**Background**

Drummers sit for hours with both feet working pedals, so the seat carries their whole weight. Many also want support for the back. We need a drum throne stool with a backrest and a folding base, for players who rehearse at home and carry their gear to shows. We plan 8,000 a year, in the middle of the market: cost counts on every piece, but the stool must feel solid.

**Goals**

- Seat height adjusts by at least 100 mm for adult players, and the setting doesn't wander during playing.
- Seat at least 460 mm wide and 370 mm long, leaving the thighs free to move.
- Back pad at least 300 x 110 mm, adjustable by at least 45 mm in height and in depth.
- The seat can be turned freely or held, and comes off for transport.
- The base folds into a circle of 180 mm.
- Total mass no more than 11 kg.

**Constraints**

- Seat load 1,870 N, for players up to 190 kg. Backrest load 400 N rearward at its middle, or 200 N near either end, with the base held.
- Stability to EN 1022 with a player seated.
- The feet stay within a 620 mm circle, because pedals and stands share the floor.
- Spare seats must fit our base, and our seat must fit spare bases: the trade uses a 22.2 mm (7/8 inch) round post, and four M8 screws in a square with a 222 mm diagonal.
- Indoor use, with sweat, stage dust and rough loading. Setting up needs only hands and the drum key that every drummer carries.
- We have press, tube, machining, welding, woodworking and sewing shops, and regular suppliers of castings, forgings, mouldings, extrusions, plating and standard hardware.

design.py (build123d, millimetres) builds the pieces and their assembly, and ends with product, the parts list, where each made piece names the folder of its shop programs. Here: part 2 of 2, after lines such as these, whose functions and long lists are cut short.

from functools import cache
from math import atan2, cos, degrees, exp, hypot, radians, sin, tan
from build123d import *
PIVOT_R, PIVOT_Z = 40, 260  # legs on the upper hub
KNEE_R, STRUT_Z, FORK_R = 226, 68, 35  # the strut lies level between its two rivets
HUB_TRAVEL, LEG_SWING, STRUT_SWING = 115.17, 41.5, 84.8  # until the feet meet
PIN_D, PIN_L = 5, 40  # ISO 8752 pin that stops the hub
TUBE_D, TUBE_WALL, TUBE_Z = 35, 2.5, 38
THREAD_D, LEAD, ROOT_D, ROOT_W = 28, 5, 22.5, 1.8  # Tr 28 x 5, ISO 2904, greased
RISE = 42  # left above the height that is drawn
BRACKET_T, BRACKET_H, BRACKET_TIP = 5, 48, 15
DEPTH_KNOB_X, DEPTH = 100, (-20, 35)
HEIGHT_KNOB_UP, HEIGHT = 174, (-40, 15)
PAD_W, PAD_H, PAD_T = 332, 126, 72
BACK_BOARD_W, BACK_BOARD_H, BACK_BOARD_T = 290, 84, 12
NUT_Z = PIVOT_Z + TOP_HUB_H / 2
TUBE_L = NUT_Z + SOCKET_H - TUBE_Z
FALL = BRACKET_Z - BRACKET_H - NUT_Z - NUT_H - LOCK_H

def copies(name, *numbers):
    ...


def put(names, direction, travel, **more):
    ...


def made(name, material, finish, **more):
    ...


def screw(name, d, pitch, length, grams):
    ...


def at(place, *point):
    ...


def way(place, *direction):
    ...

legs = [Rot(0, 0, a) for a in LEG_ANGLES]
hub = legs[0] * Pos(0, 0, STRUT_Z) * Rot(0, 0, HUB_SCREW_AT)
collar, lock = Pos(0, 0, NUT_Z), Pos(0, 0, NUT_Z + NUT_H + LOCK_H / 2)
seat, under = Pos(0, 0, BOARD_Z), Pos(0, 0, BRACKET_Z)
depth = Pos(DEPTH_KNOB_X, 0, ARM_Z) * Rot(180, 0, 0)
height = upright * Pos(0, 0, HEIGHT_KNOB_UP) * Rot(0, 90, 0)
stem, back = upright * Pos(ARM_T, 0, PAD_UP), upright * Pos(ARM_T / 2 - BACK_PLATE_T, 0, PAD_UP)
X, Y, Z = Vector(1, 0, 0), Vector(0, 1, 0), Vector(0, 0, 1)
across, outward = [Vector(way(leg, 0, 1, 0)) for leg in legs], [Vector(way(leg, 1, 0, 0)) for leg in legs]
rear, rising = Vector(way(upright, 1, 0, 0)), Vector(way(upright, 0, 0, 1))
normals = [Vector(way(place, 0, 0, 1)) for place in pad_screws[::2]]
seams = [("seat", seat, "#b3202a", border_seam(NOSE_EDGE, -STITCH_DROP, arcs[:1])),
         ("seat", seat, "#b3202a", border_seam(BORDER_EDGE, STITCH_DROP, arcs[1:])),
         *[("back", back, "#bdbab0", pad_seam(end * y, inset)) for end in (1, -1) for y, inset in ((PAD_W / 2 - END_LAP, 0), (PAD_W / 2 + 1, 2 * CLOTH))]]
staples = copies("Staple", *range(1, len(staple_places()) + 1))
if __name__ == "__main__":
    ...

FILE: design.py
    product = {
        "name": "Saddle drum throne with backrest",
        "yearly": 8000,
        "pieces": {
            **made("Centre tube", "structural steel S355", "chrome"),
            **made("Upper hub", "zinc", "chrome"),
            **made("Lower hub", "zinc", "chrome"),
            **made("Hub sleeve", "PA6", "black plastic"),
            **made("Push plate", "structural steel S355", "zinc steel"),
            **made("Right strip", "structural steel S355", "chrome"),
            **made("Left strip", "structural steel S355", "chrome"),
            **made("Strut", "structural steel S355", "chrome"),
            **made("Foot", "rubber NR", "#2c2c33 rubber"),
            **made("Base collar", "free-cutting steel 11SMnPb30", "chrome"),
            **made("Spindle", "steel C45", "zinc steel"),
            **made("Guide bush", "acetal (POM)", "black plastic"),
            **made("Memory lock", "zinc", "chrome"),
            **made("Seat bracket", "aluminium A380", "aluminium"),
            **made("Seat board", "plywood", "plywood"),
            **made("Seat foam", "foam", "#e8dfb8 foam"),
            **made("Seat top", "fabric", "#0b0b0c fabric"),
            **made("Seat border", "PVC", "#2b2b2b plastic", flexible=True, set=True),  # upholstery vinyl
            **made("Nose border", "PVC", "#2b2b2b plastic", flexible=True, set=True),
            **made("Bottom cover", "fabric", "#222226 fabric"),
            **made("Seat plate", "structural steel S355", "black paint"),
            **made("Arm", "structural steel S355", "chrome"),
            **made("Nut plate", "mild steel S235", "zinc steel"),
            **made("Arm collar", "structural steel S355", "chrome"),
            **made("Back stem", "structural steel S355", "chrome"),
            **made("Back plate", "structural steel S355", "chrome"),
            **made("Back board", "plywood", "plywood"),
            **made("Back foam", "foam", "#e8dfb8 foam"),
            **made("Back cover", "fabric", "#222225 plastic"),  # vinyl-coated cloth
            **made("End panel", "fabric", "#222225 plastic"),  # vinyl-coated cloth
            "Stop pin": {"bought": "slotted spring pin ISO 8752 5 x 40, heavy duty, 17.54 kN", "material": "spring steel", "finish": "zinc steel", "grams": 3.7},
            "Leg rivet": {"bought": "semi-tubular rivet 6 x 32, oval head, steel", "material": "mild steel", "finish": "chrome", "grams": 7.4, "set": True},
            "Strut rivet": {"bought": "semi-tubular rivet 6 x 16, oval head, steel", "material": "mild steel", "finish": "chrome", "grams": 3.9, "set": True},
            "Pivot washer": {"bought": "plastic washer M6, 6.4 x 12 x 0.5, nylon", "material": "PA6", "finish": "white plastic", "grams": 0.05},
            "Wing screw": screw("wing screw M8 x 16, DIN 316, chromed steel", 8, 1.25, 16, 25),
            "Collar screw": screw("wing screw M8 x 16 with brass tip 6, chromed steel", 8, 1.25, 16, 25),
            "Thread pad": {"bought": "wing screw M8 x 16 with brass tip 6, chromed steel", "material": "brass", "finish": "brass", "grams": 0.8},
            "Seat screw": screw("wing screw M8 x 60, DIN 316, chromed steel", 8, 1.25, 60, 40),
            "Seat spacer": {"bought": "spacer sleeve 8.4 x 14 x 22, steel", "material": "mild steel", "finish": "zinc steel", "grams": 17},
            "Depth knob": screw("wing knob 50 with M8 x 35 stud, chromed", 8, 1.25, 35, 62),
            "Height knob": screw("wing knob 50 with M8 x 50 stud, chromed", 8, 1.25, 50, 67),
            "Lock screw": screw("drum key tension screw M6 x 20, square 5.5, steel, chrome", 6, 1, 20, 6),
            "Lock nut": {"bought": "ISO4032 M6"},
            "Seat nut": {"bought": "square nut M8, DIN 557", "material": "mild steel", "finish": "zinc steel", "grams": 6,
                         "threads": [{"male": False, "d": 8, "pitch": 1.25, "from": [0, 0, 0], "to": [0, 0, 6.5]}]},
            "Collar nut": {"bought": "square weld nut M8, DIN 928", "material": "mild steel", "finish": "chrome", "grams": 7,
                           "threads": [{"male": False, "d": 8, "pitch": 1.25, "from": [0, 0, 0], "to": [0, 0, 6.5]}]},
            "Stop bolt": {"bought": "ISO4017 M8x16"},
            "Seat bolt": {"bought": "ISO4017 M8x25"},
            "Back screw": {"bought": "ISO7380 M8x20"},
            "Washer": {"bought": "ISO7089 M8"},
            "Spring washer": {"bought": "spring lock washer M8, DIN 7980, square section, 8.1 x 12.7 x 2",
                              "material": "spring steel", "finish": "zinc steel", "grams": 1},
            "Tube plug": {"bought": "ribbed plug for flat oval tube 35 x 18 x 3, chromed", "material": "ABS", "finish": "chrome", "grams": 2},
            "Stop washer": {"bought": "extra large washer ISO 7094 M8, 9 x 28 x 3, zinc steel", "material": "mild steel", "finish": "zinc steel", "grams": 13},
            "Tee nut": {"bought": "tee nut M8 x 11, four prongs, steel", "material": "mild steel", "finish": "zinc steel", "grams": 6.1,
                        "threads": [{"male": False, "d": 8, "pitch": 1.25, "from": [0, 0, -9.5], "to": [0, 0, 1.5]}]},
            "Zip": {"bought": "concealed nylon zip No. 5, closed end, 300 long", "material": "fabric", "finish": "#111111 fabric", "grams": 6},
            "Staple": {"bought": "staple 80/10, crown 12.8 x leg 10, upholstery", "material": "zinc steel", "finish": "zinc steel", "grams": 0.15}},
        "bodies": {
            "column": ["Centre tube-1"],
            "hub": ["Lower hub-1", "Hub sleeve-1", "Push plate-1", "Wing screw-1", *copies("Strut rivet", 4, 5, 6), *copies("Pivot washer", *range(1, 19, 3))],
            **{f"leg {n}": [f"{name}-{n}" for name in ("Right strip", "Left strip", "Leg rivet", "Strut rivet", "Foot")]
               + copies("Pivot washer", 6 * n - 4, 6 * n - 3, 6 * n - 1, 6 * n) for n in (1, 2, 3)},
            **{f"strut {n}": [f"Strut-{n}"] for n in (1, 2, 3)},
            "spindle": ["Spindle-1", "Guide bush-1", "Stop washer-1", "Spring washer-13", "Stop bolt-1"],
            "lock": ["Memory lock-1", "Lock screw-1", "Lock nut-1"],
            "seat": ["Seat bracket-1", "Seat nut-1", "Seat spacer-1", "Seat screw-1", "Seat board-1", "Seat foam-1", "Seat top-1", "Seat border-1", "Nose border-1",
                     "Bottom cover-1", *staples,
                     *copies("Tee nut", *range(1, 9)), *copies("Washer", *range(1, 10)), *copies("Seat bolt", *range(1, 9)),
                     *copies("Spring washer", *range(1, 9)), "Seat plate-1", "Nut plate-1", "Depth knob-1"],
            "arm": ["Arm-1", *copies("Tube plug", 1, 2)],
            "back": ["Back stem-1", "Back plate-1", "Back board-1", "Back foam-1", "Back cover-1", *copies("End panel", 1, 2), "Zip-1",
                     *copies("Tee nut", 9, 10, 11, 12), *copies("Back screw", 1, 2, 3, 4), *copies("Spring washer", 9, 10, 11, 12), *copies("Tube plug", 3, 4),
                     "Arm collar-1", "Collar nut-1", "Washer-10", "Height knob-1"]},
        "joins": [
            ["Upper hub-1", "Centre tube-1", "press"], ["Base collar-1", "Centre tube-1", "press"], ["Stop pin-1", "Centre tube-1", "press"],
            ["Hub sleeve-1", "Lower hub-1", "snap"],
            *[[f"{rivet} rivet-{n}", f"Left strip-{n}", "stake"] for n in (1, 2, 3) for rivet in ("Leg", "Strut")],
            *[[f"Strut rivet-{n}", "Lower hub-1", "stake"] for n in (4, 5, 6)],
            ["Back plate-1", "Back stem-1", "weld"],  # a MIG seam down each side of the stem
            ["Collar nut-1", "Arm collar-1", "weld"],  # projection weld
            *[[f"Foot-{n}", f"{hand} strip-{n}", "press"] for n in (1, 2, 3) for hand in ("Right", "Left")],
            *[[f"Tee nut-{n}", "Seat board-1" if n < 9 else "Back board-1", "press"] for n in range(1, 13)],  # driven in: their prongs hold them
            *[[f"Tube plug-{n}", "Arm-1" if n < 3 else "Back stem-1", "press"] for n in range(1, 5)],
            ["Seat foam-1", "Seat board-1", "glue"], ["Back foam-1", "Back board-1", "glue"],
            ["Seat border-1", "Seat top-1", "sew"], ["Nose border-1", "Seat top-1", "sew"],  # the seams are drawn as plain laps
            ["End panel-1", "Back cover-1", "sew"], ["End panel-2", "Back cover-1", "sew"], ["Zip-1", "Back cover-1", "sew"]],
        "joints": [
            {"name": "fold", "type": "slide", "on": "column", "moves": "hub", "at": [0, 0, STRUT_Z], "axis": list(Z), "range": [0, HUB_TRAVEL],
             "lifted": True, "holds_by": ["Push plate-1", "Centre tube-1"]},
            *[{"name": f"leg {n}", "type": "hinge", "on": "column", "moves": f"leg {n}", "at": at(leg, PIVOT_R, 0, PIVOT_Z), "axis": way(leg, 0, 1, 0),
               "range": [0, LEG_SWING]} for n, leg in enumerate(legs, 1)],
            *[{"name": f"strut {n}", "type": "hinge", "on": "hub", "moves": f"strut {n}", "at": at(leg, FORK_R, 0, STRUT_Z), "axis": way(leg, 0, 1, 0),
               "range": [0, STRUT_SWING]} for n, leg in enumerate(legs, 1)],
            {"name": "seat height", "type": "screw", "on": "column", "moves": "spindle", "at": [0, 0, NUT_Z], "axis": list(Z), "pitch": LEAD,
             "range": [-360 * FALL / LEAD, 360 * RISE / LEAD], "holds_by": ["Thread pad-1", "Spindle-1"]},  # and by the memory lock's tongue
            {"name": "memory lock", "type": "slide", "on": "column", "moves": "lock", "at": at(lock, 0, 0, 0), "axis": list(Z), "range": [0, FALL],
             "holds_by": ["Memory lock-1", "Spindle-1"]},  # it rides on the spindle: lifted out of its slot it turns, and its travel grows with the height
            {"name": "swivel", "type": "hinge", "on": "spindle", "moves": "seat", "at": at(under, 0, 0, -BRACKET_H / 2), "axis": list(Z),
             "lifts_off": True, "holds_by": ["Seat bracket-1", "Spindle-1"]},
            {"name": "back depth", "type": "slide", "on": "seat", "moves": "arm", "at": at(depth, 0, 0, 0), "axis": list(X), "range": DEPTH,
             "holds_by": ["Nut plate-1", "Arm-1"]},  # with the knob taken out, the arm also pulls right out
            {"name": "back height", "type": "slide", "on": "arm", "moves": "back", "at": at(height, 0, 0, 0), "axis": list(rising), "range": HEIGHT,
             "holds_by": ["Arm collar-1", "Arm-1"]}],
        "loops": [{"between": [f"strut {n}", f"leg {n}"], "at": at(leg, KNEE_R, 0, STRUT_Z), "axis": way(leg, 0, 1, 0)} for n, leg in enumerate(legs, 1)],
        "stops": [
            {"joint": "fold", "at": 0, "between": ["Hub sleeve-1", "Stop pin-1"]},
            {"joint": "fold", "at": HUB_TRAVEL, "between": ["Foot-1", "Foot-2"]},
            {"joint": "seat height", "at": 360 * RISE / LEAD, "between": ["Guide bush-1", "Base collar-1"]},
            {"joint": "seat height", "at": -360 * FALL / LEAD, "between": ["Seat bracket-1", "Memory lock-1"]},
            {"joint": "memory lock", "at": 0, "between": ["Memory lock-1", "Base collar-1"]},
            {"joint": "memory lock", "at": FALL, "between": ["Memory lock-1", "Seat bracket-1"]},
            *[{"joint": "back depth", "at": end, "between": ["Arm-1", "Depth knob-1"]} for end in DEPTH],
            *[{"joint": "back height", "at": end, "between": ["Arm-1", "Height knob-1"]} for end in HEIGHT]],
        "cables": [{"d": 1.6, "finish": f"{colour} fabric", "through": [[body, at(place, p)] for p in points]} for body, place, colour, points in seams],
        "order": [
            {"put": ["Centre tube-1"]},
            put("Stop pin-1", X, PIN_L + 5),
            {"group": "hub", "steps": [
                {"put": ["Lower hub-1"]}, {"put": ["Push plate-1"], "path": [way(hub, -TUBE_D / 2, 0, 0), [0, 0, 45]]}, put("Hub sleeve-1", Z, 45)]},
            put("@hub", Z, TUBE_L),
            put("Upper hub-1", Z, 75),
            {"group": "spindle", "steps": [
                {"put": ["Base collar-1"]}, put("Spindle-1", Z, 140, lead=LEAD, at=[0, 0, 0]),
                put("Guide bush-1", -Z, 60), put("Stop washer-1", -Z, 10), put("Spring washer-13", -Z, 10), put("Stop bolt-1", -Z, 20)]},
            put("@spindle", Z, 120),
            *[step for n, side in enumerate(across, 1) for step in (
                put(f"Strut-{n}", outward[n - 1], 25), put(copies("Pivot washer", 6 * n - 5, 6 * n - 2), Z, 20), put(f"Strut rivet-{n + 3}", -side, 16),
                put(copies("Pivot washer", 6 * n - 4, 6 * n - 3), -side, 5), put(copies("Pivot washer", 6 * n - 1, 6 * n), side, 5),
                put(f"Right strip-{n}", -side, 15), put(f"Left strip-{n}", side, 15),
                put(f"Leg rivet-{n}", -side, 34), put(f"Strut rivet-{n}", -side, 16), put(f"Foot-{n}", -Z, 45))],
            put("Wing screw-1", way(hub, 1, 0, 0), 20),
            put(["Collar screw-1", "Thread pad-1"], X, 20),

            {"group": "lock", "steps": [{"put": ["Memory lock-1"]}, put("Lock nut-1", Y, 12), put("Lock screw-1", -Y, 25)]},
            put("@lock", Z, 160),
            {"group": "seat", "steps": [
                {"put": ["Seat board-1"]}, put(copies("Tee nut", *range(1, 9)), Z, 15), put("Seat foam-1", Z, 20), put("Bottom cover-1", -Z, 20),
                {"group": "cover", "steps": [{"put": ["Seat top-1"]}, put("Seat border-1", Z, 150), put("Nose border-1", Z, 150)]},
                put("@cover", Z, 150), put(staples, -Z, 15),
                {"group": "plate", "steps": [{"put": ["Seat plate-1"]}, put("Nut plate-1", Z, 20)]},
                put("Seat bracket-1", -Z, 20), put("@plate", -Z, 20), put(copies("Washer", *range(1, 9)), -Z, 20),
                put(copies("Spring washer", *range(1, 9)), -Z, 20), put(copies("Seat bolt", *range(1, 9)), -Z, 30),
                put("Seat nut-1", -Z, 20), put("Seat spacer-1", -Z, 20), put("Seat screw-1", -Y, 65)]},
            put("@seat", Z, 60),
            {"group": "arm", "steps": [{"put": ["Arm-1"]}, put("Tube plug-1", -X, 12), put("Tube plug-2", rising, 12)]},
            put("@arm", X, 150), put("Washer-9", -Z, 10), put("Depth knob-1", -Z, 40),
            {"group": "stem", "steps": [
                {"put": ["Back stem-1"]}, put("Back plate-1", -rear, 10), put("Tube plug-3", rising, 12), put("Tube plug-4", -rising, 12)]},
            {"group": "back", "steps": [
                {"put": ["Back board-1"]}, put(copies("Tee nut", 9, 10), -normals[0], 15), put(copies("Tee nut", 11, 12), -normals[1], 15), put("Back foam-1", -rear, 40),
                {"group": "back cover", "steps": [  # sewn empty and inside out, then pulled on through the open zip
                    {"put": ["Back cover-1"]}, put("Zip-1", rising, 10), put("End panel-1", Y, 25), put("End panel-2", -Y, 25)]},
                put("@back cover", rising, 140), put("@stem", rear, 20), put(copies("Spring washer", 9, 10, 11, 12), rear, 20),
                put(copies("Back screw", 1, 2), normals[0], 25), put(copies("Back screw", 3, 4), normals[1], 25)]},
            {"group": "collar", "steps": [{"put": ["Arm collar-1"]}, put("Collar nut-1", -rear, 10)]},
            put("@back", rising, 100), put("@collar", -rear, 36), put("Washer-10", rear, 10), put("Height knob-1", rear, 55)],
        "show": [
            {"move": {"memory lock": 30}, "seconds": 0.6}, {"move": {"seat height": 1080}, "seconds": 2.2}, {"move": {"memory lock": 0}, "seconds": 0.4},
            {"move": {"back depth": DEPTH[1], "back height": HEIGHT[0]}, "seconds": 1}, {"move": {"back depth": 0, "back height": 0}, "seconds": 0.6},
            {"move": {"fold": HUB_TRAVEL}, "seconds": 1.2}, {"move": {"fold": 0}, "seconds": 1}],
        "carries": [{"on": ["Seat top-1"], "newtons": 1870}],
        "seat": "Seat top-1",
        "spec": {"loads": [{"on": "Back cover-1", "newtons": 400, "way": list(X), "at": at(back, -PAD_T, 0, 0)},
                           {"on": "Back cover-1", "newtons": 200, "way": list(X), "at": at(back, -PAD_T, BACK_BOARD_W / 2, 0)}],
                 "mates": [["Seat bracket-1", "PCD 222"]]},
    }
